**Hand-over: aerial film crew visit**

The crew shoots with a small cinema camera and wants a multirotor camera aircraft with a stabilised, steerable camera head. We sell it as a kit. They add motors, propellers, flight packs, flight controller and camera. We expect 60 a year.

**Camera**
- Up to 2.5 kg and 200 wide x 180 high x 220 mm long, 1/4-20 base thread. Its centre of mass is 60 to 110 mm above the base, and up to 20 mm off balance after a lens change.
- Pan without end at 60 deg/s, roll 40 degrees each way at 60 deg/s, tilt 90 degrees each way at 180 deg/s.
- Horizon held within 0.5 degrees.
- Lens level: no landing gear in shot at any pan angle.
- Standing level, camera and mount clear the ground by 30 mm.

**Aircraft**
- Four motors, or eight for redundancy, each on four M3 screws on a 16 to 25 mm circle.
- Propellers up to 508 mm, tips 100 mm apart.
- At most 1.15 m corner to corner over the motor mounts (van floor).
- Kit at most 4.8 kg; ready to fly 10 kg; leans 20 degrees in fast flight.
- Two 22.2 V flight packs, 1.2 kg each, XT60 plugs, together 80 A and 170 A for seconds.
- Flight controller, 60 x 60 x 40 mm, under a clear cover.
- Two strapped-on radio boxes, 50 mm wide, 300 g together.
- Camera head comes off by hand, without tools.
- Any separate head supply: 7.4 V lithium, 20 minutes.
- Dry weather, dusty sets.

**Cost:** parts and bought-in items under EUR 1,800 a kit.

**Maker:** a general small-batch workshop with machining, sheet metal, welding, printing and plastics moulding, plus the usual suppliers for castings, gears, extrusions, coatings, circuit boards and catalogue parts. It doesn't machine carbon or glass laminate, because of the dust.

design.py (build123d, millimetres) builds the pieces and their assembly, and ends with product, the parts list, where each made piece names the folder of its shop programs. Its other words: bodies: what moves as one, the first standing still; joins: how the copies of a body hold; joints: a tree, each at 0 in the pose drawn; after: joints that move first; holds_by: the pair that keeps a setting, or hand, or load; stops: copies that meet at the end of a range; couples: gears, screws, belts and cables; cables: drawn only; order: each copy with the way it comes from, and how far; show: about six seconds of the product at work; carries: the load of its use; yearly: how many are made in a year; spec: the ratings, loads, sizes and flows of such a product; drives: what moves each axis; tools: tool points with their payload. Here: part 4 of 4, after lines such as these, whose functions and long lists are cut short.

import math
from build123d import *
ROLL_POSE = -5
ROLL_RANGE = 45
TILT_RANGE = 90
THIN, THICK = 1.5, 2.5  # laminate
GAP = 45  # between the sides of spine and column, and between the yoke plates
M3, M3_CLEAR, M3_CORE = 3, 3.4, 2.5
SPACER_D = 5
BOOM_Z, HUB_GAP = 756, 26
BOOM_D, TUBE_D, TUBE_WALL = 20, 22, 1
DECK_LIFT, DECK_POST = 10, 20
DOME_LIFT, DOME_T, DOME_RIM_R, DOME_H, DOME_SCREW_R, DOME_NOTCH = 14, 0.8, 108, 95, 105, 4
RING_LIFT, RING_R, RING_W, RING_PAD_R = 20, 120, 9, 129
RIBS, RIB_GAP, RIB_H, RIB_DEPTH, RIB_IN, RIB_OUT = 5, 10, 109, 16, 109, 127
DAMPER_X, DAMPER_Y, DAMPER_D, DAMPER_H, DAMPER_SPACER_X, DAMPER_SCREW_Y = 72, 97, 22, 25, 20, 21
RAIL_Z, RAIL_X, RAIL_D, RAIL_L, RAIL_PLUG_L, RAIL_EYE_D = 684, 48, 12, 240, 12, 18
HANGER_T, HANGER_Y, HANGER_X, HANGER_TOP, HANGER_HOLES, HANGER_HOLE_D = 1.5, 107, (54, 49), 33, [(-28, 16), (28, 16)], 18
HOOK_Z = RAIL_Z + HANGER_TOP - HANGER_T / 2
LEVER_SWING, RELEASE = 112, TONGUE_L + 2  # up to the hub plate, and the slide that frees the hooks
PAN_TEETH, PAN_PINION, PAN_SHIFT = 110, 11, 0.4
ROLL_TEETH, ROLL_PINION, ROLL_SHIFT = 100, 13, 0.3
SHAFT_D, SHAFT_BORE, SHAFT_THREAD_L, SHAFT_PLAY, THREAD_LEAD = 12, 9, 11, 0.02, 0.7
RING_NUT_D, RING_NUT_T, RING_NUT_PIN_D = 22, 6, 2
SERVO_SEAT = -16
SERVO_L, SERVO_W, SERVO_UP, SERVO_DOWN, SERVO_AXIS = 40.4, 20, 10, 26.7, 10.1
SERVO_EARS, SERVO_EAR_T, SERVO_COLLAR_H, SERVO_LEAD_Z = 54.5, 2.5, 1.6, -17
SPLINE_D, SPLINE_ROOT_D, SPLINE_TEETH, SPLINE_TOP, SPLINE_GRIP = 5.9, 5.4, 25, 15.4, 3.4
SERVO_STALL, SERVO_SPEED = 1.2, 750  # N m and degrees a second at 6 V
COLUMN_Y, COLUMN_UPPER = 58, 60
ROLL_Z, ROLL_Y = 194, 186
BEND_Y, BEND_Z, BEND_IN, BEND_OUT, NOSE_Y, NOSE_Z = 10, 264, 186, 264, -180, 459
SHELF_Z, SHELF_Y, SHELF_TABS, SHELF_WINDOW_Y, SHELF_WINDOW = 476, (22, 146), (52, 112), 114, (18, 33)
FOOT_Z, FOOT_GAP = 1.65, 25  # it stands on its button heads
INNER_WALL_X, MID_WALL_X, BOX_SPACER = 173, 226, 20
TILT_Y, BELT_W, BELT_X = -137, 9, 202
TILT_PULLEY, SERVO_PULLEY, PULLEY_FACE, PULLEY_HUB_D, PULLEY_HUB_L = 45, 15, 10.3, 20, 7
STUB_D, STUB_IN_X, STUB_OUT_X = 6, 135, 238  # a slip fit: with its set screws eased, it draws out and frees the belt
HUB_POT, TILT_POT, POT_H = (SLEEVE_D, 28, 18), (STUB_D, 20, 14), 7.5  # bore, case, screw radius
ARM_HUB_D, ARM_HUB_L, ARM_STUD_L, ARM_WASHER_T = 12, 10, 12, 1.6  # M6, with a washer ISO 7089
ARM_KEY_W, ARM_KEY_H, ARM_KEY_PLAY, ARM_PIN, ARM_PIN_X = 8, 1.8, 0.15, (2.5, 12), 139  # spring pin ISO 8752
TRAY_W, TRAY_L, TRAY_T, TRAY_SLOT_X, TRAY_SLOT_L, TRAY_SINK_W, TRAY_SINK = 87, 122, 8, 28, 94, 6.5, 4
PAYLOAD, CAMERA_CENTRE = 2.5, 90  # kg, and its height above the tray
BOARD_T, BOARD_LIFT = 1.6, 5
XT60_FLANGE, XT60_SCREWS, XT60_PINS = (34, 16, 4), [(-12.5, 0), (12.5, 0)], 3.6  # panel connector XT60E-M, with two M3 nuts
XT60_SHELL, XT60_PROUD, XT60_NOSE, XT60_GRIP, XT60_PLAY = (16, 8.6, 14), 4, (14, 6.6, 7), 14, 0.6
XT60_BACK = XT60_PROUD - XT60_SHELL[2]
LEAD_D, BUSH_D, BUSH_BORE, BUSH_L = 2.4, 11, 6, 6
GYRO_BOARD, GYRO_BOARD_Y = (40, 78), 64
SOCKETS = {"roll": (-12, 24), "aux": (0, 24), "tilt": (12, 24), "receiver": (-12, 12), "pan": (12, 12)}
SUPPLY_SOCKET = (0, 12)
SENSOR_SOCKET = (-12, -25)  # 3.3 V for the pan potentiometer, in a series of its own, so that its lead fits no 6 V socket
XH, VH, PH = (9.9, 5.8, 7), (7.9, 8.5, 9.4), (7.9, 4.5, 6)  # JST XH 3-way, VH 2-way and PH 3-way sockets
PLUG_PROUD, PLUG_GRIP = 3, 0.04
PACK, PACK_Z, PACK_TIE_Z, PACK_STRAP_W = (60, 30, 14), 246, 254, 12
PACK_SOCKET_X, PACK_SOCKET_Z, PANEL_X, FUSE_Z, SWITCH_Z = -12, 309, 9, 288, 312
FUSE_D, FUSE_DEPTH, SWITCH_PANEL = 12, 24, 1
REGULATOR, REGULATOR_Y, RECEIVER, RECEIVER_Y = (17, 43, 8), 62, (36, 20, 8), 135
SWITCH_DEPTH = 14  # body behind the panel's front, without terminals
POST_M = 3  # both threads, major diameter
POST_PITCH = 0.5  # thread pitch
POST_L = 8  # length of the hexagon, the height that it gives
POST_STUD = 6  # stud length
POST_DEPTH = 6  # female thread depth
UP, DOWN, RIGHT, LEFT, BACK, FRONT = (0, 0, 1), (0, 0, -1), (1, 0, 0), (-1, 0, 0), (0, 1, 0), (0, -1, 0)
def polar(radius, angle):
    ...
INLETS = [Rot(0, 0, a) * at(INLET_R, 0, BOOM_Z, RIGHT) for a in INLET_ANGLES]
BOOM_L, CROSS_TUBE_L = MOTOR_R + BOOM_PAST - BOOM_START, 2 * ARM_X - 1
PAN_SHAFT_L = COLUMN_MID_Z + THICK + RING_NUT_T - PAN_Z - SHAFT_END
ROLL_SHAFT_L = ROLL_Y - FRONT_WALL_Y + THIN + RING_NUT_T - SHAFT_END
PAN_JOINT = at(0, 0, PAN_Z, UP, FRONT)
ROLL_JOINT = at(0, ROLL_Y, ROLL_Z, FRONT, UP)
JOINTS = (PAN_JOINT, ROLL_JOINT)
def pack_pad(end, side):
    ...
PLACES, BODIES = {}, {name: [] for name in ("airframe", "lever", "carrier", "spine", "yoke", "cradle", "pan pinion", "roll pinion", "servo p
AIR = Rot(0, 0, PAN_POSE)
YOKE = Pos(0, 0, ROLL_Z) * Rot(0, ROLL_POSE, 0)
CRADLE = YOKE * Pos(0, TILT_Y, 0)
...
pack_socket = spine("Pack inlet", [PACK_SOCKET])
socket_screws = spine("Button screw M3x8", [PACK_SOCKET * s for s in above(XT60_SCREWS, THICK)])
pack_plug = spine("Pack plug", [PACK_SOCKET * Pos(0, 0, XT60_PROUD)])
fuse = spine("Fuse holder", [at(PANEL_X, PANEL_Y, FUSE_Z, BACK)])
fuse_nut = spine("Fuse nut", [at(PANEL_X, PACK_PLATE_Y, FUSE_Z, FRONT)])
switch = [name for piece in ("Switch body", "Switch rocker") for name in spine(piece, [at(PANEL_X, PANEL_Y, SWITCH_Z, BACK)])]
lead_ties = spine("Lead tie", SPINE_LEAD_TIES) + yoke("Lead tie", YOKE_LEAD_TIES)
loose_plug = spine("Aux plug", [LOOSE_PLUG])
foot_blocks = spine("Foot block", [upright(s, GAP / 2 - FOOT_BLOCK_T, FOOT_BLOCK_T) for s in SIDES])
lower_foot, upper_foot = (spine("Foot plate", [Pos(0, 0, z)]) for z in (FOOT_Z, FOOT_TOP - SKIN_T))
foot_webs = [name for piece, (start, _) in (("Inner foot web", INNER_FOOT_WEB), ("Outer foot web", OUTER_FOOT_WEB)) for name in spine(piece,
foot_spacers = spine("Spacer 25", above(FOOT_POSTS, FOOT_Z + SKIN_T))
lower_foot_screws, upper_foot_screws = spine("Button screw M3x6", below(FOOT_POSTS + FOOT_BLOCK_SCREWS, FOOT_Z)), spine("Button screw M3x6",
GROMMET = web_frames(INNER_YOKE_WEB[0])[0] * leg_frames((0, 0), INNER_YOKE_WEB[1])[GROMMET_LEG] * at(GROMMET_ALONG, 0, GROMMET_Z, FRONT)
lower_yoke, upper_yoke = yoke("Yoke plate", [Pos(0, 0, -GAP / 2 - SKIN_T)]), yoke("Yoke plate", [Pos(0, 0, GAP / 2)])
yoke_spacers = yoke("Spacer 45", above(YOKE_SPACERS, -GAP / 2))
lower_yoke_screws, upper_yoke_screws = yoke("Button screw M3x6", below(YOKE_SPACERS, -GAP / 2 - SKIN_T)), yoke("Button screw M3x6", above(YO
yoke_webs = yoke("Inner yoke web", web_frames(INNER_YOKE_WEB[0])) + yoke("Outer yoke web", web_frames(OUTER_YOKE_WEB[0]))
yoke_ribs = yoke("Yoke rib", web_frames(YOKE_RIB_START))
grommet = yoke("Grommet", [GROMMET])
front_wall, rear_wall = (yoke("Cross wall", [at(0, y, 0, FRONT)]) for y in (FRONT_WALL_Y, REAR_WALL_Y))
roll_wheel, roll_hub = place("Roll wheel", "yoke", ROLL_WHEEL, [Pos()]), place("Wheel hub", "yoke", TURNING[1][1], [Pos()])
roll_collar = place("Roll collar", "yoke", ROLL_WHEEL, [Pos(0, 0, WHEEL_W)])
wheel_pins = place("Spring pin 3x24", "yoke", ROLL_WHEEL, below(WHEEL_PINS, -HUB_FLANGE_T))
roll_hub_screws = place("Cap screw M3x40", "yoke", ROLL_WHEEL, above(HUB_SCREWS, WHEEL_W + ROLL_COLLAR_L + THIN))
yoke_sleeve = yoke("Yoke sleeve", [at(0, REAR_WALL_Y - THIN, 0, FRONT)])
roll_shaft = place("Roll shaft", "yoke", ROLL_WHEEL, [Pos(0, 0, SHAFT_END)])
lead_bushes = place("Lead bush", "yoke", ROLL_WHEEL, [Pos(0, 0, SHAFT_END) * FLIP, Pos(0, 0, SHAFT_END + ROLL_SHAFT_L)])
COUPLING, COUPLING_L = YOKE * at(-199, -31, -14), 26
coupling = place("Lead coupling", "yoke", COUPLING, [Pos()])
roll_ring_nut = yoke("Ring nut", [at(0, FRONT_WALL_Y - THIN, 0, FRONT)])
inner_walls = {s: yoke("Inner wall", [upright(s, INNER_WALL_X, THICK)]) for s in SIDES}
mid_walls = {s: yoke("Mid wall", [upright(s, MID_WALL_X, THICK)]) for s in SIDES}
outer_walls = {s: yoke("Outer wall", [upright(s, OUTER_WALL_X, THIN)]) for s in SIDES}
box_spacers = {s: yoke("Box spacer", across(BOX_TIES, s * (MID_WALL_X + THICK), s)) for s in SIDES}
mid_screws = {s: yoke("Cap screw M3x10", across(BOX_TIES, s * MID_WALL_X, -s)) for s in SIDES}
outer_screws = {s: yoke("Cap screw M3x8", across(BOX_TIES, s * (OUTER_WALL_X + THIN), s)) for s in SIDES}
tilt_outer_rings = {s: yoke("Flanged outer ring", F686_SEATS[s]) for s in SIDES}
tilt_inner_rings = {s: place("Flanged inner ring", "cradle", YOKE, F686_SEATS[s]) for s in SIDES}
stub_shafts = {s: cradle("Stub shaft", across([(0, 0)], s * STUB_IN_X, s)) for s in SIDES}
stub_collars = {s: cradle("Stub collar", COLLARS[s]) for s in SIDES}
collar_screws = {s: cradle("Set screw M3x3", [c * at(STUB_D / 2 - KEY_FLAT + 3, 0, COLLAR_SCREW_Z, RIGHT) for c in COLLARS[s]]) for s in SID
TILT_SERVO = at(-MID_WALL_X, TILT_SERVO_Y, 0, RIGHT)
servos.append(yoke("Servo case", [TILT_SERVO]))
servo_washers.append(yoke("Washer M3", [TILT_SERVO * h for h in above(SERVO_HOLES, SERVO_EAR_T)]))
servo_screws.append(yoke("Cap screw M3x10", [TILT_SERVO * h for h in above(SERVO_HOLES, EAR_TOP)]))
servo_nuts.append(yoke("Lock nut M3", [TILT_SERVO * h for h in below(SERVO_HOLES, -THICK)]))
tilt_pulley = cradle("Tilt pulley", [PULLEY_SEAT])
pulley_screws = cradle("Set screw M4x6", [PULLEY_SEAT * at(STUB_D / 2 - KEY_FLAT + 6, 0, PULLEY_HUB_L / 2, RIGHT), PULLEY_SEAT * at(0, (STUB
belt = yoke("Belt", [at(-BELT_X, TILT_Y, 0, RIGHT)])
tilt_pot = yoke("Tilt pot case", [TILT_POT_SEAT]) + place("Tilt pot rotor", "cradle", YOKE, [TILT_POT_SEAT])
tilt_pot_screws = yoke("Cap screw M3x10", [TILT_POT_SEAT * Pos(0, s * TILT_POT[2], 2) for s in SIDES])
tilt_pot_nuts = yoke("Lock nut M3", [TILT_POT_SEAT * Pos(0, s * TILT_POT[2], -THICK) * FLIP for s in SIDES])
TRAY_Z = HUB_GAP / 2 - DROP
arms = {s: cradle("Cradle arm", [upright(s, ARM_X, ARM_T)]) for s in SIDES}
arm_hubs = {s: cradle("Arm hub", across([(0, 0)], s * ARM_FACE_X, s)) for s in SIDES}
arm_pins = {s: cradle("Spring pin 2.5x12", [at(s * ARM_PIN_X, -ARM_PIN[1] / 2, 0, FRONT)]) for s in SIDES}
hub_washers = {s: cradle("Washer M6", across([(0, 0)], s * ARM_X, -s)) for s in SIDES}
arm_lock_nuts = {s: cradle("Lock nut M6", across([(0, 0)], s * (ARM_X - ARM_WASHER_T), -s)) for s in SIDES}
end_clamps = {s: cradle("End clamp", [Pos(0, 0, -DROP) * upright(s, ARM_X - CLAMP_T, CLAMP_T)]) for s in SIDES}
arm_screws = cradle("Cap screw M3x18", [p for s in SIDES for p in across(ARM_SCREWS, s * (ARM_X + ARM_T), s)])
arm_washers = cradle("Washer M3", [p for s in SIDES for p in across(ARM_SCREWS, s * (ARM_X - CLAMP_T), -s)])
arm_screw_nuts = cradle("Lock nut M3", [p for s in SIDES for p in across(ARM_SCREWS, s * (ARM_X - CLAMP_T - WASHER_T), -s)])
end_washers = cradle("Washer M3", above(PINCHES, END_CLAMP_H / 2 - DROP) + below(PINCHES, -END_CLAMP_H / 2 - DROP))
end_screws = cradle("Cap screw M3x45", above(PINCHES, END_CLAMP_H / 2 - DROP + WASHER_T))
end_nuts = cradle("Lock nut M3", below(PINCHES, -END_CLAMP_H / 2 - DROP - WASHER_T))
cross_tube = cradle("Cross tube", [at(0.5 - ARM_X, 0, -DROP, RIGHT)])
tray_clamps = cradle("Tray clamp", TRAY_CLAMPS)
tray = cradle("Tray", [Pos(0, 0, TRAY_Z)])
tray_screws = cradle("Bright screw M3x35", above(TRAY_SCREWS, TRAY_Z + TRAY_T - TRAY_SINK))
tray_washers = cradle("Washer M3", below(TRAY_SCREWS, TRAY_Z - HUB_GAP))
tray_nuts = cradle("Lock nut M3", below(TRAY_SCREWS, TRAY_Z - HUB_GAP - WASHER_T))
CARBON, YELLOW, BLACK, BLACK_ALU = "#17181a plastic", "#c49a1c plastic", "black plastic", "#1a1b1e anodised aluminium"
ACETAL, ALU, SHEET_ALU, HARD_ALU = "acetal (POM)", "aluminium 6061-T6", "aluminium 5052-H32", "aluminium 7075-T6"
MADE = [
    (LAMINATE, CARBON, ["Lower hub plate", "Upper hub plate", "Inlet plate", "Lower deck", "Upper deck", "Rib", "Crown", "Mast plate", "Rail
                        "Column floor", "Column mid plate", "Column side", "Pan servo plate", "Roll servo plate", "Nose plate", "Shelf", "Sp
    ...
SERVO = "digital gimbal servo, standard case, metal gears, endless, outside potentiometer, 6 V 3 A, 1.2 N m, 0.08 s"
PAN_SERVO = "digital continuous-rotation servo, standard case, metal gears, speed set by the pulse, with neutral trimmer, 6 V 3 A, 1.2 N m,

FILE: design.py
PAN_POT_NAME = "hollow-shaft Hall potentiometer, endless 360 degrees, 3.3 V 10 mA, bore 15 with a flat"
ROLL_POT_NAME, TILT_POT_NAME = "hollow-shaft potentiometer 5k, bore 15 with a flat", "hollow-shaft potentiometer 5k, bore 6 with a flat"
SWITCH = "round rocker switch, hole 20, on-off, 10 A 250 V"
F686 = "flanged ball bearing F686ZZ 6 x 13 x 5"


def thread(d, pitch, start, end, male=False):
    return {"male": male, "d": d, "pitch": pitch, "from": start, "to": end}


def unit(name, material, finish, grams, **more):
    return {"bought": name, "material": material, "finish": finish, "grams": grams, **more}


def spacer(length, finish="aluminium", outside=SPACER_D):
    grams = round(0.0027 * length * math.pi / 4 * (outside**2 - 2.7**2), 1)
    return unit(f"aluminium round spacer M3 x {length}, threaded, outside {outside}", "aluminium", finish, grams, threads=[thread(M3, 0.5, [0, 0, 0], [0, 0, length])])


def carbon_tube(outside, length):
    grams = round(0.00155 * length * math.pi * TUBE_WALL * (outside - TUBE_WALL), 1)
    return unit(f"roll-wrapped carbon fibre tube {outside} x {outside - 2 * TUBE_WALL}, 3K twill, {length} long, ends chamfered", "carbon fibre", CARBON, grams)


PIECES = {name: {"folder": name.lower().replace(" ", "_"), "material": material, "finish": finish} for material, finish, names in MADE for name in names}
PIECES["Pan shaft"]["threads"] = [thread(SHAFT_D, 1, [0, 0, z], [0, 0, z + SHAFT_THREAD_L], True) for z in (0, PAN_SHAFT_L - SHAFT_THREAD_L)]
PIECES["Roll shaft"]["threads"] = [thread(SHAFT_D, 1, [0, 0, z], [0, 0, z + SHAFT_THREAD_L], True) for z in (0, ROLL_SHAFT_L - SHAFT_THREAD_L)]
PIECES["Ring nut"]["threads"] = [thread(SHAFT_D, 1, [0, 0, 0], [0, 0, RING_NUT_T])]
PIECES["Arm hub"]["threads"] = [thread(STUB_D, 1, [0, 0, -ARM_STUD_L], [0, 0, -ARM_KEY_H - 1.5], True)]
for name in PLACES:
    if " screw M3x" in name:
        standard = "ISO7380" if "button" in name.lower() else "ISO4026" if name.startswith("Set") else "ISO4762"
        PIECES[name] = {"bought": f"{standard} {name.split()[-1]}", "finish": "stainless steel" if name.startswith("Bright") else "blackened steel"}
PIECES |= {
    "Boom": carbon_tube(BOOM_D, BOOM_L), "Rail": carbon_tube(RAIL_D, RAIL_L), "Cross tube": carbon_tube(TUBE_D, CROSS_TUBE_L),
    "Lock nut M3": {"bought": "ISO10511 M3"}, "Lock nut M6": {"bought": "ISO7040 M6"}, "Shaft nut": {"bought": "ISO4035 M12x1"}, "Clinch nut M3": {"bought": "CLINCH M3"},
    "Stud M3x16": {"bought": "ISO4026 M3x16"}, "Set screw M4x6": {"bought": "ISO4026 M4x6"},
    "Washer M3": {"bought": "ISO7089 M3", "finish": "blackened steel"}, "Bright washer M3": {"bought": "ISO7089 M3", "finish": "stainless steel"},
    "Washer M6": {"bought": "ISO7089 M6"}, "Wave washer M5": {"bought": "DIN137 M5"},
    "Spring pin 3x24": unit("slotted spring pin ISO 8752 3 x 24", "spring steel", "blackened steel", 0.8, flexible=True),
    "Spring pin 2.5x12": unit("slotted spring pin ISO 8752 2.5 x 12", "spring steel", "blackened steel", 0.27, flexible=True),
    "Bearing outer ring": {"bought": "BEARING 6901"}, "Bearing inner ring": {"bought": "BEARING 6901"},
    "Flanged outer ring": unit(F686, "bearing steel", "steel", 2), "Flanged inner ring": unit(F686, "bearing steel", "steel", 1),
    "Spacer 14": spacer(DOME_LIFT), "Spacer 20": spacer(RING_LIFT), "Spacer 25": spacer(FOOT_GAP), "Spacer 26": spacer(HUB_GAP), "Spacer 45": spacer(GAP), "Spacer 60": spacer(COLUMN_UPPER),
    "Black spacer 10": spacer(DECK_LIFT, BLACK_ALU), "Black spacer 25": spacer(DAMPER_H, BLACK_ALU), "Box spacer": spacer(BOX_SPACER, outside=8),
    "Standoff": unit("male-female hexagon standoff M3 x 20 + 6, nylon", "PA6", BLACK, 0.6, threads=[thread(M3, 0.5, [0, 0, 0], [0, 0, -6], True), thread(M3, 0.5, [0, 0, DECK_POST], [0, 0, DECK_POST - 8])]),
    "Board post": unit("male-female hexagon standoff M3 x 8 + 6, 5.5 across flats, brass", "brass", "brass", 1.78,
                       threads=[thread(POST_M, POST_PITCH, [0, 0, -1.5 * POST_PITCH], [0, 0, -POST_STUD], True), thread(POST_M, POST_PITCH, [0, 0, POST_L], [0, 0, POST_L - POST_DEPTH])]),
    "Nylon nut M3": unit("hexagon nut M3, nylon", "PA6", BLACK, 0.1, threads=[thread(M3, 0.5, [0, 0, 0], [0, 0, 2.4])]),
    "Board sleeve": unit("round spacer M3 x 5, bore 3.2, outside 6, nylon", "PA6", "white plastic", 0.1),
    "Rib sleeve": unit("round spacer M3 x 10, bore 3.2, outside 6, nylon", "PA6", BLACK, 0.2),
    "Crown sleeve": unit("round spacer M3 x 16, bore 3.2, outside 6, nylon", "PA6", BLACK, 0.4),
    "Left strap": unit("hook-and-loop strap 20 x 260 with buckle", "fabric", "black fabric", 6), "Right strap": unit("hook-and-loop strap 20 x 260", "fabric", "black fabric", 5),
    "Pack tie": unit("hook-and-loop tie 12 x 150", "fabric", "black fabric", 1),
    "Lead tie": unit("cable tie 2.5 x 100, nylon, 80 N", "PA6", BLACK, 0.2, flexible=True),
    "Grommet": unit("rubber grommet for a 10 mm hole in thin sheet, bore 7", "rubber", "black rubber", 0.5),
    "Lead bush": unit("flanged rubber cable bush for a 9 mm hole, bore 6", "rubber", "black rubber", 0.3),
    **{case: unit(name, "PA6-GF30", BLACK, 51) for case, name in (("Servo case", SERVO), ("Pan servo case", PAN_SERVO))},
    **{output: unit(name, "steel", "steel", 1, threads=[thread(M3, 0.5, [0, 0, SPLINE_TOP], [0, 0, SPLINE_TOP - 6])]) for output, name in (("Servo output", SERVO), ("Pan servo output", PAN_SERVO))},
    "Servo pulley": unit("timing pulley HTD 3M, 15 teeth, 9 mm belt, 25-tooth servo spline", "aluminium", "aluminium", 6),
    "Tilt pulley": unit("timing pulley HTD 3M, 45 teeth, 9 mm belt, bore 6", "aluminium", "aluminium", 50,
                        threads=[thread(4, 0.7, [*polar(STUB_D / 2, a), PULLEY_HUB_L / 2], [*polar(PULLEY_HUB_D / 2, a), PULLEY_HUB_L / 2]) for a in (0, 90)]),
    "Belt": unit("timing belt round-tooth 3 mm, 9 wide, endless, 213 long, 71 teeth", "rubber", "black rubber", 4.5, flexible=True),
    "Pan pot case": unit(PAN_POT_NAME, "PBT-GF30", BLACK, 5), "Pan pot rotor": unit(PAN_POT_NAME, ACETAL, BLACK, 1),
    "Roll pot case": unit(ROLL_POT_NAME, "PBT-GF30", BLACK, 5), "Roll pot rotor": unit(ROLL_POT_NAME, ACETAL, BLACK, 1),
    "Tilt pot case": unit(TILT_POT_NAME, "PBT-GF30", "white plastic", 3), "Tilt pot rotor": unit(TILT_POT_NAME, ACETAL, "white plastic", 0.5),
    "Head pack": unit("lithium polymer pack 2S 7.4 V 850 mAh 25 C with protection and thermistor", "cell", "#303848 plastic", 48),
    "Regulator": unit("switching regulator 7.4 V to 6 V, 10 A", "FR4", "#1f5fc0 plastic", 14),
    "Receiver": unit("radio receiver 2.4 GHz with serial output and failsafe, 6 V 0.1 A", "ABS", BLACK, 8),
    "Switch body": unit(SWITCH, "PA6", BLACK, 4.1), "Switch rocker": unit(SWITCH, "PC", BLACK, 1.6),
    "Fuse holder": unit("panel fuse holder M12 x 1, with a 5 x 20 fuse of 10 A", "PA6", BLACK, 5, threads=[thread(FUSE_D, 1, [0, 0, 0], [0, 0, -10], True)]),
    "Fuse nut": unit("hex lock nut M12x1, 15 across flats, 2.5 high", "brass", "nickel", 1.9, threads=[thread(FUSE_D, 1, [0, 0, 0], [0, 0, 2.5])]),
    "Lead socket": unit("JST XH board socket, 3-way, 3 A", "PA6", "white plastic", 0.3), "Lead plug": unit("JST XH plug, 3-way, 3 A", "PA6", BLACK, 0.3),
    "Supply socket": unit("JST VH board socket, 2-way, 10 A", "PA6", "white plastic", 0.7), "Supply plug": unit("JST VH plug, 2-way, 10 A", "PA6", "red plastic", 0.7),
    "Sensor socket": unit("JST PH board socket, 3-way, 2 A", "PA6", "white plastic", 0.2), "Sensor plug": unit("JST PH plug, 3-way, 2 A", "PA6", BLACK, 0.2),
    "Aux plug": unit("servo lead plug, 3-way", "PA6", BLACK, 0.4), "Lead coupling": unit("servo lead plug and socket, 3-way, 3 A, with safety clip", "PA6", BLACK, 1),
    "Pack inlet": unit("XT60E-M panel connector with two M3 nuts, 2-way, 60 A", "PA6", BLACK, 5, threads=[thread(M3, 0.5, [*p, 0], [*p, -XT60_FLANGE[2]]) for p in XT60_SCREWS]),
    "Pack plug": unit("XT60 plug, 2-way, 60 A", "PA6", "yellow plastic", 3.3),
}


def point(frame, x=0, y=0, z=0):
    return [round(v, 4) for v in (frame * Pos(x, y, z)).position]


def heading(frame, way):
    return [round(v, 6) for v in (frame * Pos(*way)).position - frame.position]


def spot(name):
    piece, number = name.rsplit("-", 1)
    return PLACES[piece][int(number) - 1]


def put(names, way=UP, travel=60, frame=None):
    """Steps that bring copies in from a side of their own frame, or of the frame given."""
    ways = {}
    for name in names:
        ways.setdefault(tuple(heading(frame or spot(name), way)), []).append(name)
    return [{"put": group, "from": list(side), "travel": travel} for side, group in ways.items()]


def first(names):
    return [{"put": names}]


def in_place(names, how="tied"):
    return [{"put": names, "in_place": how}]


def group(name, steps, way=None, travel=100, frame=Pos()):
    """Steps done aside, and the group's way in."""
    return [{"group": name, "steps": steps}, {"put": [f"@{name}"], **({"from": heading(frame, way), "travel": travel} if way else {})}]


def servo_steps(k):
    return put(servos[k] + outputs[k]) + put(servo_washers[k]) + put(servo_screws[k]) + put(servo_nuts[k]) + put(pinions[k]) + put(pinion_screws[k])


def bearing_steps(k):
    near, far = (first([blocks[k][i]]) + put([outer_rings[k][i], inner_rings[k][i]]) for i in (0, 1))
    return near + put(pots[k]) + put(pot_screws[k]) + put(bearing_sleeves[k], DOWN, 80) + group(f"far bearing {k}", far, DOWN, 40, JOINTS[k])


def box_steps(s):
    inner, mid = ([tilt_outer_rings[s][i], tilt_inner_rings[s][i]] for i in (0, 1))
    steps, shaft = first(mid_walls[s]) + put(mid), first(stub_shafts[s])
    if s < 0:
        steps += servo_steps(2) + put(tilt_pot) + put(tilt_pot_screws) + put(tilt_pot_nuts)
        shaft += put(tilt_pulley, DOWN) + put(pulley_screws)
    steps += group(f"tilt shaft {s}", shaft + put(stub_collars[s], DOWN) + put(collar_screws[s]), (-s, 0, 0), 80, YOKE)
    if s < 0:
        steps += in_place(belt, "wound")  # the endless belt goes on together with the servo's pulley
    steps += put(box_spacers[s]) + put(mid_screws[s]) + put(outer_walls[s], (s, 0, 0), frame=YOKE) + put(outer_screws[s])
    return steps + group(f"inner wall {s}", first(inner_walls[s]) + put(inner), (-s, 0, 0), 80, YOKE)


def rib_steps(k):
    return first([far_ribs[k]]) + put([rib_feet[k], rib_sleeves[k]]) + put([near_ribs[k]]) + put(rib_screws[k]) + put(rib_nuts[k])


SHELF_STEPS = (first(shelf) + put(gyro_sleeves) + group("gyro board", first(gyro_board) + put(sockets), UP, 40) + put(gyro_screws) + put(gyro_nuts)
               + put(regulator) + put(receiver) + put(plugs))
PACK_STEPS = first(pack_plate) + put(switch) + put(fuse) + put(fuse_nut) + put(pack_socket, DOWN) + put(socket_screws)
FOOT_STEPS = (group("upper foot", first(upper_foot) + put(foot_blocks + foot_spacers, DOWN, frame=Pos()) + put(upper_foot_screws), DOWN, 60) + put(leg_screws)
              + put(foot_webs, DOWN, frame=Pos()) + put(lower_foot, DOWN) + put(lower_foot_screws))
SPINE_STEPS = (first(right_side) + put(spine_ties + nose_plate + spine_web, LEFT, frame=Pos())
               + [step for k in (0, 1) for step in group(f"bearings {k}", bearing_steps(k), LEFT) + group(f"servo {k}", first(servo_plates[k]) + servo_steps(k), LEFT)]
               + group("shelf", SHELF_STEPS, LEFT) + group("pack", PACK_STEPS, LEFT) + put(right_screws) + put(left_side, LEFT, frame=Pos()) + put(left_screws) + FOOT_STEPS)
WHEEL_STEPS = first(roll_hub) + put(roll_wheel) + put(roll_collar) + put(wheel_pins) + put(rear_wall) + put(roll_hub_screws)
YOKE_STEPS = (first(lower_yoke) + put(yoke_spacers, frame=YOKE) + put(lower_yoke_screws) + group("grommet web", first(yoke_webs[:1]) + put(grommet), UP, 60, YOKE) + put(yoke_webs[1:], frame=YOKE)
              + [step for s in SIDES for step in group(f"tilt box {s}", box_steps(s), UP, 60, YOKE)]
              + group("roll wheel", WHEEL_STEPS, UP, 120, YOKE) + put(yoke_sleeve, travel=120) + put(yoke_ribs, frame=YOKE) + put(front_wall, frame=YOKE) + put(upper_yoke) + put(upper_yoke_screws))
TUBE_STEPS = (first(cross_tube) + put(tray_clamps[:1], DOWN, 140) + put(tray_clamps[1:], UP, 140) + put(tray) + put(tray_screws) + put(tray_washers) + put(tray_nuts)
              + [step for s in SIDES for step in put(end_clamps[s], (s, 0, 0), frame=CRADLE)] + put(end_washers) + put(end_screws) + put(end_nuts))
CRADLE_STEPS = ([step for s in SIDES for step in put(arm_hubs[s], DOWN) + put(arm_pins[s]) + put(arms[s], (-s, 0, 0), 40, CRADLE) + put(hub_washers[s]) + put(arm_lock_nuts[s])]
                + group("tray", TUBE_STEPS, FRONT, 150, CRADLE) + put(arm_screws) + put(arm_washers, travel=20) + put(arm_screw_nuts, travel=20))
COLUMN_STEPS = (first(column_floor) + put(lower_posts) + put(floor_screws) + put(pan_wheel, DOWN) + put(pan_hub, DOWN) + put(pan_hub_screws) + put(spoke_screws) + put(spoke_nuts)
                + put(column_sleeve) + put(column_mid) + put(column_studs) + put(upper_posts) + put(column_right, RIGHT, frame=AIR) + put(column_ties) + put(column_left, LEFT, frame=AIR)
                + put(column_left_screws + column_right_screws))
RAIL_STEPS = (first(accessory) + put(rail_brackets, frame=AIR) + put(bracket_screws)
              + [step for k in (0, 1) for step in group(f"rail {k}", first([rails[k]]) + put(rail_plugs[2 * k:2 * k + 2]), FRONT, 260, AIR)]
              + put(hangers[:1], FRONT) + put(hangers[1:], BACK) + put(rail_collars) + put(rail_bars) + put(bar_screws))
CAGE_STEPS = (first(cage_ring) + group("ribs", first(lower_crown) + [step for k in range(RIBS) for step in group(f"rib {k}", rib_steps(k), UP, 40)]
                                       + put(crown_sleeve) + put(upper_crown) + put(crown_screw) + put(crown_nut), UP, 40) + put(rib_foot_screws) + put(rib_foot_nuts))

HUB_STEPS = (first(lower_hub) + put(upper_damper_brackets, DOWN) + put(damper_screws) + put(damper_nuts + damper_spacers)
             + put(power_posts) + put(power_nuts) + put(power_board) + put(power_screws) + put(inner_posts) + put(lower_post_screws)
             + [step for k in range(len(INLETS)) for step in group(f"inlet {k}", first([inlet_plates[k]]) + put([inlets[k]], DOWN) + put(inlet_screws[k]), UP, 40)]
             + put(clamps + lobe_blocks + clear_spacers, frame=AIR)
             + group("upper hub", first(upper_hub) + put(hub_posts) + put(hub_post_screws), UP) + put(upper_post_screws)
             + put(upper_brackets) + put(lower_brackets, DOWN) + group("mast", first(mast_plate) + put(mast) + put(mast_screw), UP) + put(hub_screws) + put(booms, travel=100) + put(hub_nuts)
             + put(pods, RIGHT) + put(discs) + put(pod_screws) + put(pod_nuts)
             + group("gear plate", first(gear_plate) + put(clinch_nut) + put(stop_post) + put(stop_screw) + put(dampers, DOWN), DOWN) + put(lower_damper_brackets, DOWN) + put(lower_damper_screws)
             + put(lower_deck) + put(deck_posts) + group("upper deck", first(upper_deck) + put(tall_posts, DOWN) + put(tall_post_screws) + put(tall_post_nuts), UP) + put(deck_screws))
ORDER = (group("spine", SPINE_STEPS) + group("yoke", YOKE_STEPS, FRONT, 500) + group("roll shaft", first(roll_shaft) + put(roll_ring_nut), FRONT, 200) + put(shaft_nuts[1]) + CRADLE_STEPS
         + group("column", COLUMN_STEPS, UP) + group("pan shaft", first(pan_shaft) + put(pan_ring_nut), UP, 220) + put(shaft_nuts[0], travel=30)
         + put(far_screws)  # the far bearing blocks have found their place along the shafts
         + group("rails", RAIL_STEPS, UP) + put(accessory_screws)
         + [{"group": "hub", "steps": HUB_STEPS}, {"put": ["@hub"], "path": [heading(AIR, (0, RELEASE, 0)), [0, 0, 100]]}]
         + put(lever_bush) + put(wave_washer) + [{**put(lever)[0], "turn": {"at": point(AIR * PIVOT), "axis": heading(AIR * PIVOT, UP), "angle": 90}}] + put(lever_washer) + put(lever_screw)
         + put(dome, travel=120) + put(dome_screws) + group("cage", CAGE_STEPS, UP, 140) + put(ring_screws)
         + in_place(straps, "threaded") + put(lead_bushes, travel=20) + [{"put": coupling, "path": [heading(YOKE, (0, 19, 0)), heading(YOKE, (0, 0, 80))]}] + put(loose_plug) + in_place(lead_ties)
         + put(pack_plug) + put(pack) + in_place(pack_tie))

CROSS_PLATES = servo_plates[0] + servo_plates[1] + nose_plate + shelf + spine_web + pack_plate
YOKE_WALLS = front_wall + rear_wall + [wall for s in SIDES for wall in inner_walls[s] + mid_walls[s] + outer_walls[s]]
# The foot plates are abraded to bare metal under the webs' flanges. The dome's four screws have a nylon patch and go in dry, as liquid locker cracks polycarbonate.
# Glue is a toughened epoxy; the tilt walls set with their shafts in. Other screws and nuts without a nylon insert get medium thread locker
JOINS = (
    [[clamp, booms[k // 2], "clamp"] for k, clamp in enumerate(clamps)]
    + [[pod, boom, "clamp"] for pod, boom in zip(pods, booms)]
    + [[clamp, cross_tube[0], "clamp"] for clamp in tray_clamps + end_clamps[-1] + end_clamps[1]]
    + [[bracket, rail, "glue"] for bracket in rail_brackets for rail in rails]
    + [[plug, rails[k // 2], "glue"] for k, plug in enumerate(rail_plugs)]
    + [[web, plate, "glue"] for webs, plates in ((inlet_plates, lower_hub + upper_hub), (CROSS_PLATES, left_side + right_side), (foot_webs + foot_blocks, lower_foot + upper_foot),
                                                 (yoke_webs + yoke_ribs + YOKE_WALLS, lower_yoke + upper_yoke)) for web in webs for plate in plates]
    + [[web, foot_blocks[k % 2], "glue"] for k, web in enumerate(foot_webs)]
    + [[strap, bracket, "tie"] for strap, bracket in zip(straps, upper_brackets)]  # threaded through the slot and closed on itself
    + [[clinch_nut[0], gear_plate[0], "press"]]
    + [[ring, block, "press"] for k in (0, 1) for ring, block in zip(outer_rings[k], blocks[k])]
    + [[ring, wall, "glue"] for s in SIDES for ring, wall in zip(tilt_outer_rings[s], inner_walls[s] + mid_walls[s])]
    + [[ring, stub_shafts[s][0], "glue"] for s in SIDES for ring in tilt_inner_rings[s]]  # with the grade of retaining compound that comes apart again
    + [[pin, piece, "press"] for pin in wheel_pins for piece in roll_hub + roll_wheel + roll_collar]
    + [[arm_pins[s][0], piece, "press"] for s in SIDES for piece in arm_hubs[s] + stub_shafts[s]]
    + [[rotor, shaft, "press"] for (_, rotor), shaft in zip(pots + [tilt_pot], pan_hub + roll_hub + stub_shafts[-1])]
    + [[bush, roll_shaft[0], "press"] for bush in lead_bushes]
    + [[socket, gyro_board[0], "solder"] for socket in sockets]
    + [[plug, socket, "press"] for plug, socket in zip(plugs + pack_plug, sockets + pack_socket)]  # held by their contacts and latches, and pulled by hand
    + [[regulator[0], shelf[0], "glue"], [receiver[0], shelf[0], "glue"]]  # on adhesive foam tape
    + [[switch[0], pack_plate[0], "snap"]]
    + [[tie, held, "tie"] for tie, held in zip(pack_tie + lead_ties, pack + spine_ties[9:7:-1] + [yoke_spacers[k] for k in (0, 1, 4)])]
)


def run(body, frame, *stations):
    """Stations of a cable in a frame: a point, and the way that it heads there."""
    return [[body, point(frame, *p), heading(frame, Vector(way).normalized())] for p, way in stations]


def lead(d, finish, *runs):
    return {"d": d, "finish": finish, "through": [station for part in runs for station in part]}


def from_plug(x, y, size, down_y, bend, aside=0):
    """Out of a plug on the gyro board, over, and down again at down_y."""
    y, z, way = GYRO_BOARD_Y + y, GYRO_Z + BOARD_T + size[2] + PLUG_PROUD, math.copysign(1, down_y - GYRO_BOARD_Y - y)
    return run("spine", Pos(), ((x, y, z), UP), ((x + aside, y + way * bend, z + bend), (0, way, 0)), ((x + aside, down_y - way * bend, z + bend), (0, way, 0)), ((x + aside, down_y, z), DOWN))


def through_tie(body, frame, way):
    return run(body, frame, ((LEAD_OFF, 0, 0), (0, way, 0)))


def round_bend(x, radius, angles):
    """Down the spine's bend, between its sides."""
    return run("spine", Pos(0, BEND_Y, BEND_Z), *[((x, *polar(radius, a)), (0, *polar(1, a - 90))) for a in angles])


def into_servo(body, frame, y):
    return run(body, frame, ((SERVO_AXIS, y, SERVO_LEAD_Z), LEFT))


def inlet_lead(end, s):
    pin = INLETS[end < 0] * Pos(s * XT60_PINS, 0, XT60_BACK)
    return lead(4.5, "red rubber" if s > 0 else "black rubber", run("airframe", AIR, ((*pack_pad(end, s), POWER_Z + BOARD_T + 2.3), (end, 0, 0.15))), run("airframe", AIR * pin, ((0, 0, -30), UP), ((0, 0, 0), UP)))


def second_inlet_lead(end, s):
    """From the underside of the same pad, and past the hub post that stands before the inlet."""
    pin = INLETS[2 + (end < 0)] * Pos(s * XT60_PINS, 0, XT60_BACK)
    x, y = (46, -6.5) if end * s > 0 else (42.5, -11.3)
    return lead(4.5, "red rubber" if s > 0 else "black rubber",
                run("airframe", AIR, ((*pack_pad(end, s), POWER_Z - 2.3), (end, 0, -0.15)), ((end * x, y, POWER_Z - 1), (0.8 * end, -0.6, 0.2))),
                run("airframe", AIR * pin, ((0, 0, -30), UP), ((0, 0, 0), UP)))


def supply_lead(colour, *stations):
    return lead(2.3, f"{colour} rubber", run("spine", Pos(), *stations))


WINDOW_Z, REGULATOR_END = SHELF_Z - 2, (REGULATOR_Y + REGULATOR[1] / 2, SHELF_Z - 4)
PLUG_END, SOCKET_END = ([point(PACK_SOCKET, s * XT60_PINS, 0, z) for s in SIDES] for z in (XT60_PROUD + XT60_GRIP, XT60_BACK))
PACK_END = (PANEL_Y + PACK[2] / 2, PACK_Z + PACK[0] / 2)
# Supply rails:
#   7.4 V, 8 A with all three servos stalled: head pack > XT60 > 10 A fuse > switch > regulator. The switch is the stop: it cuts all three drives.
#   6 V, 10 A: regulator > supply socket J1 of the gyro board > a resettable fuse for each socket: 3 A for each servo, 0.5 A for receiver and trigger.
#   3.3 V, 60 mA: the gyro board's own regulator > microcontroller, motion sensor and pan potentiometer.
#   22.2 V, 80 A (170 A for seconds): the buyer's two flight packs > two XT60 inlets for each at the hub's rim > power board > a pair of pads for each motor controller, and a
#   socket behind a 2 A fuse for the flight controller. The motors' own leads run through the open booms and pods. The bus has no fuse, which would drop the aircraft.
# Each servo holds its own driver. Pan: socket J6, along the top arm; its pulse sets the speed, and the board closes the loop with the gyro and the endless
# potentiometer on the smaller socket J7. Roll: socket J2, down the spine; its potentiometer is wired to the servo. Tilt: socket J4, through the hollow roll shaft and the yoke's
# left arm to a coupling by the servo; its potentiometer likewise.
# Receiver: socket J5. Camera trigger: socket J3, to the loose plug. There are no brakes or fans, and nothing crosses the pan joint.
# A lead of two or three cores is drawn as one round cable
CABLES = [
    lead(LEAD_D, "red rubber", from_plug(*SOCKETS["pan"], XH, 40, 9)[:2], run("spine", Pos(), ((13, 0, 503), FRONT), ((10, -30, 504), (-0.3, -1, 0))), into_servo("spine", SERVOS[0], -4)),
    lead(LEAD_D, "red rubber", from_plug(*SOCKETS["roll"], XH, SHELF_WINDOW_Y, 9), run("spine", Pos(), ((-12, SHELF_WINDOW_Y, WINDOW_Z), DOWN)), round_bend(-14, 222, (52, 35, 15)),
         run("spine", Pos(), ((-18, 234, 243), DOWN), ((-10, 226.5, 232), (1, -0.94, 0)), ((-2, ROLL_Y - SERVO_SEAT - SERVO_LEAD_Z, 243), UP)), into_servo("spine", SERVOS[1], -2)),
    lead(LEAD_D, "black rubber", from_plug(*SOCKETS["tilt"], XH, SHELF_WINDOW_Y, 9), run("spine", Pos(), ((12, SHELF_WINDOW_Y, WINDOW_Z), DOWN)), round_bend(15, 226, (52, 32)),
         through_tie("spine", SPINE_LEAD_TIES[0], -1), run("spine", Pos(), ((19, 268, 300), DOWN), ((19, 271, 235), (0, 0.1, -1)), ((8, 287, 206), (-0.5, 0, -1))),
         run("yoke", YOKE, ((0, 274, 0), FRONT), ((0, 99, 0), FRONT), ((-10, 88, -6), (-1, 0, -0.4))), *[through_tie("yoke", YOKE * tie, 1) for tie in YOKE_LEAD_TIES[:2]],
         run("yoke", YOKE, ((-152, 2, -12), (-0.3, -1, 0))), run("yoke", YOKE * GROMMET, ((0, 0, 0), DOWN)), run("yoke", COUPLING, ((COUPLING_L / 2, 0, 2), LEFT))),
    lead(LEAD_D, "red rubber", run("yoke", COUPLING, ((-COUPLING_L / 2, 0, 2), LEFT)), through_tie("yoke", YOKE * YOKE_LEAD_TIES[2], 1), run("yoke", YOKE, ((-242, -52, -2), (-0.2, -1, 0.2))),
         into_servo("yoke", YOKE * TILT_SERVO, 1)),
    lead(2, "red rubber", run("yoke", YOKE, ((-MID_WALL_X - 8, TILT_Y + TILT_POT[1] / 2, 0), BACK), ((-240, -104, -17), (0, 1, -0.2)), ((-243, -65, -21), BACK), ((-243, -55.5, -11.5), UP), ((-243, -65, -2), FRONT)), into_servo("yoke", YOKE * TILT_SERVO, -2)),
    lead(2, "red rubber", run("spine", ROLL_JOINT * POT_SEAT, ((HUB_POT[1] / 2, -4, 4.5), RIGHT), ((20, -4, -2), DOWN), ((20, -4, -12), DOWN), ((27, -4, -19), RIGHT)), into_servo("spine", SERVOS[1], 4)),
    lead(2, "black rubber", from_plug(*SENSOR_SOCKET, PH, 0, 9)[:1], run("spine", Pos(), ((-6, 29, 517), (0.4, -0.3, 1))), run("spine", PAN_JOINT * POT_SEAT, ((-HUB_POT[1] / 2, 0, 4.5), RIGHT))),
    lead(LEAD_D, "black rubber", from_plug(*SOCKETS["receiver"], XH, RECEIVER_Y - 7, 11, 5), run("spine", Pos(), ((-7, RECEIVER_Y - 7, SHELF_Z + THICK + RECEIVER[2]), DOWN))),
    lead(LEAD_D, "black rubber", from_plug(*SOCKETS["aux"], XH, SHELF_WINDOW_Y, 9), run("spine", Pos(), ((0, SHELF_WINDOW_Y, WINDOW_Z), DOWN)), round_bend(-4, 206, (52, 38)),
         through_tie("spine", SPINE_LEAD_TIES[1], -1), run("spine", Pos(), ((-20, 171, 338), (-1, -0.4, -0.1)), ((-46, 175, 340), (-1, 0.3, -0.1))), run("spine", LOOSE_PLUG, ((0, 0, 0), UP))),
    lead(3, "red rubber", from_plug(*SUPPLY_SOCKET, VH, 118, 14, 6), run("spine", Pos(), ((6, 118, WINDOW_Z), DOWN), ((6, 104, SHELF_Z - 16), FRONT), ((4, *REGULATOR_END), (0, -1, 0.5)))),
    supply_lead("red", ((PACK_SOCKET_X + 4, *PACK_END), UP), ((-9, 277, 286), (0, 1, 0.2)), ((-11, 290, 297), UP), (PLUG_END[0], FRONT)),
    supply_lead("black", ((PACK_SOCKET_X - 1, *PACK_END), UP), ((-14, 278, 285), BACK), ((-14, 296, 299), UP), (PLUG_END[1], FRONT)),
    supply_lead("red", (SOCKET_END[0], FRONT), ((-12, 237, 297), DOWN), ((PANEL_X - FUSE_D / 2 + 1.5, 240, FUSE_Z), RIGHT)),
    supply_lead("red", ((PANEL_X, PANEL_Y - FUSE_DEPTH + 2, FUSE_Z + FUSE_D / 2 - 1.5), UP), ((PANEL_X, PANEL_Y - SWITCH_DEPTH - 6, SWITCH_Z - 3.9), UP)),
    supply_lead("red", ((PANEL_X, PANEL_Y - SWITCH_DEPTH - 6, SWITCH_Z + 3.9), UP), ((7, 226, 350), (0, -0.5, 1)), ((8, 170, 418), (0, -1, 1)), ((-1, 112, 453), (-0.2, -1, 0.3)), ((-1, *REGULATOR_END), (0, -1, 0.5))),
    supply_lead("black", (SOCKET_END[1], FRONT), ((-9, 232, 328), (0, -0.4, 1)), ((-9, 176, 422), (0, -1, 1)), ((-7, 112, 449), (0, -1, 0.3)), ((-5, *REGULATOR_END), (0, -1, 0.5))),
    *[inlet_lead(end, s) for end in SIDES for s in SIDES],
    *[second_inlet_lead(end, s) for end in SIDES for s in SIDES],
]


def drive(joint, k, ratio, efficiency):
    peak = SERVO_STALL * ratio * efficiency
    return {"joint": joint, "by": servos[k] + outputs[k], "rated": round(peak / 3, 1), "peak": round(peak, 1), "speed": round(SERVO_SPEED / ratio), "brake": False}


def hinge(name, on, moves, frame, way=UP, **more):
    return {"name": name, "type": "hinge", "on": on, "moves": moves, "at": point(frame), "axis": heading(frame, way), **more}

product = {
    "name": "Four-boom cinema airframe with three-axis geared camera head",
    "yearly": 60,
    "pieces": PIECES,
    "bodies": BODIES,  # the dampers give, and the cradle's arms and tray slide in their slots to balance the camera; all are drawn fast, as set
    "joins": JOINS,
    "joints": [
        hinge("lever", "airframe", "lever", AIR * PIVOT, range=[-LEVER_SWING, LEVER_SWING], holds_by=wave_washer + lever),
        {"name": "release", "type": "slide", "on": "airframe", "moves": "carrier", "at": point(AIR, 0, -HANGER_Y, HOOK_Z), "axis": heading(AIR, FRONT), "range": [0, RELEASE],
         "after": {"lever": 90}, "holds_by": lever + hangers[:1]},
        hinge("pan", "carrier", "spine", PAN_JOINT),  # as in flight; on the ground the foot stands and the airframe turns
        hinge("roll", "spine", "yoke", ROLL_JOINT, DOWN, range=[-ROLL_RANGE - ROLL_POSE, ROLL_RANGE - ROLL_POSE]),
        hinge("tilt", "yoke", "cradle", CRADLE, RIGHT, range=[-TILT_RANGE, TILT_RANGE]),
        hinge("pan pinion", "spine", "pan pinion", SERVOS[0]),
        hinge("roll pinion", "spine", "roll pinion", SERVOS[1], DOWN),
        hinge("servo pulley", "yoke", "servo pulley", YOKE * TILT_SERVO),
    ],
    "stops": [{"joint": "release", "at": 0, "between": hangers[:1] + gear_plate}, {"joint": "release", "at": RELEASE, "between": hangers[1:] + stop_post}],
    "couples": [
        {"follows": "pan pinion", "drive": "pan", "ratio": PAN_TEETH / PAN_PINION, "between": pinions[0] + pan_wheel},
        {"follows": "roll pinion", "drive": "roll", "ratio": -ROLL_TEETH / ROLL_PINION, "between": pinions[1] + roll_wheel},
        {"follows": "servo pulley", "drive": "tilt", "between": pinions[2] + tilt_pulley, "belt": belt[0]},
    ],
    "drives": [drive("pan", 0, PAN_TEETH / PAN_PINION, 0.9), drive("roll", 1, ROLL_TEETH / ROLL_PINION, 0.9), drive("tilt", 2, TILT_PULLEY / SERVO_PULLEY, 0.95)],
    "tools": [{"on": tray[0], "at": point(CRADLE, z=TRAY_Z + TRAY_T + CAMERA_CENTRE), "payload_kg": PAYLOAD}],
    "carries": [{"on": tray, "newtons": round(9.81 * PAYLOAD)}],
    "cables": CABLES,
    "order": ORDER,
    "show": [
        {"move": {"tilt": 45, "pan": -45}, "seconds": 1},
        {"move": {"tilt": 85, "roll": -20}, "seconds": 0.8},
        {"move": {"tilt": 60, "roll": 30, "pan": 20}, "seconds": 1.4},
        {"move": {"tilt": -30, "roll": 5, "pan": 65}, "seconds": 1},
        {"move": {"tilt": 20, "roll": 0, "pan": 180}, "seconds": 2.5},
    ],
    "spec": {"grams": 3700, "volts": 7.4, "size": [None, None, 914]},
}
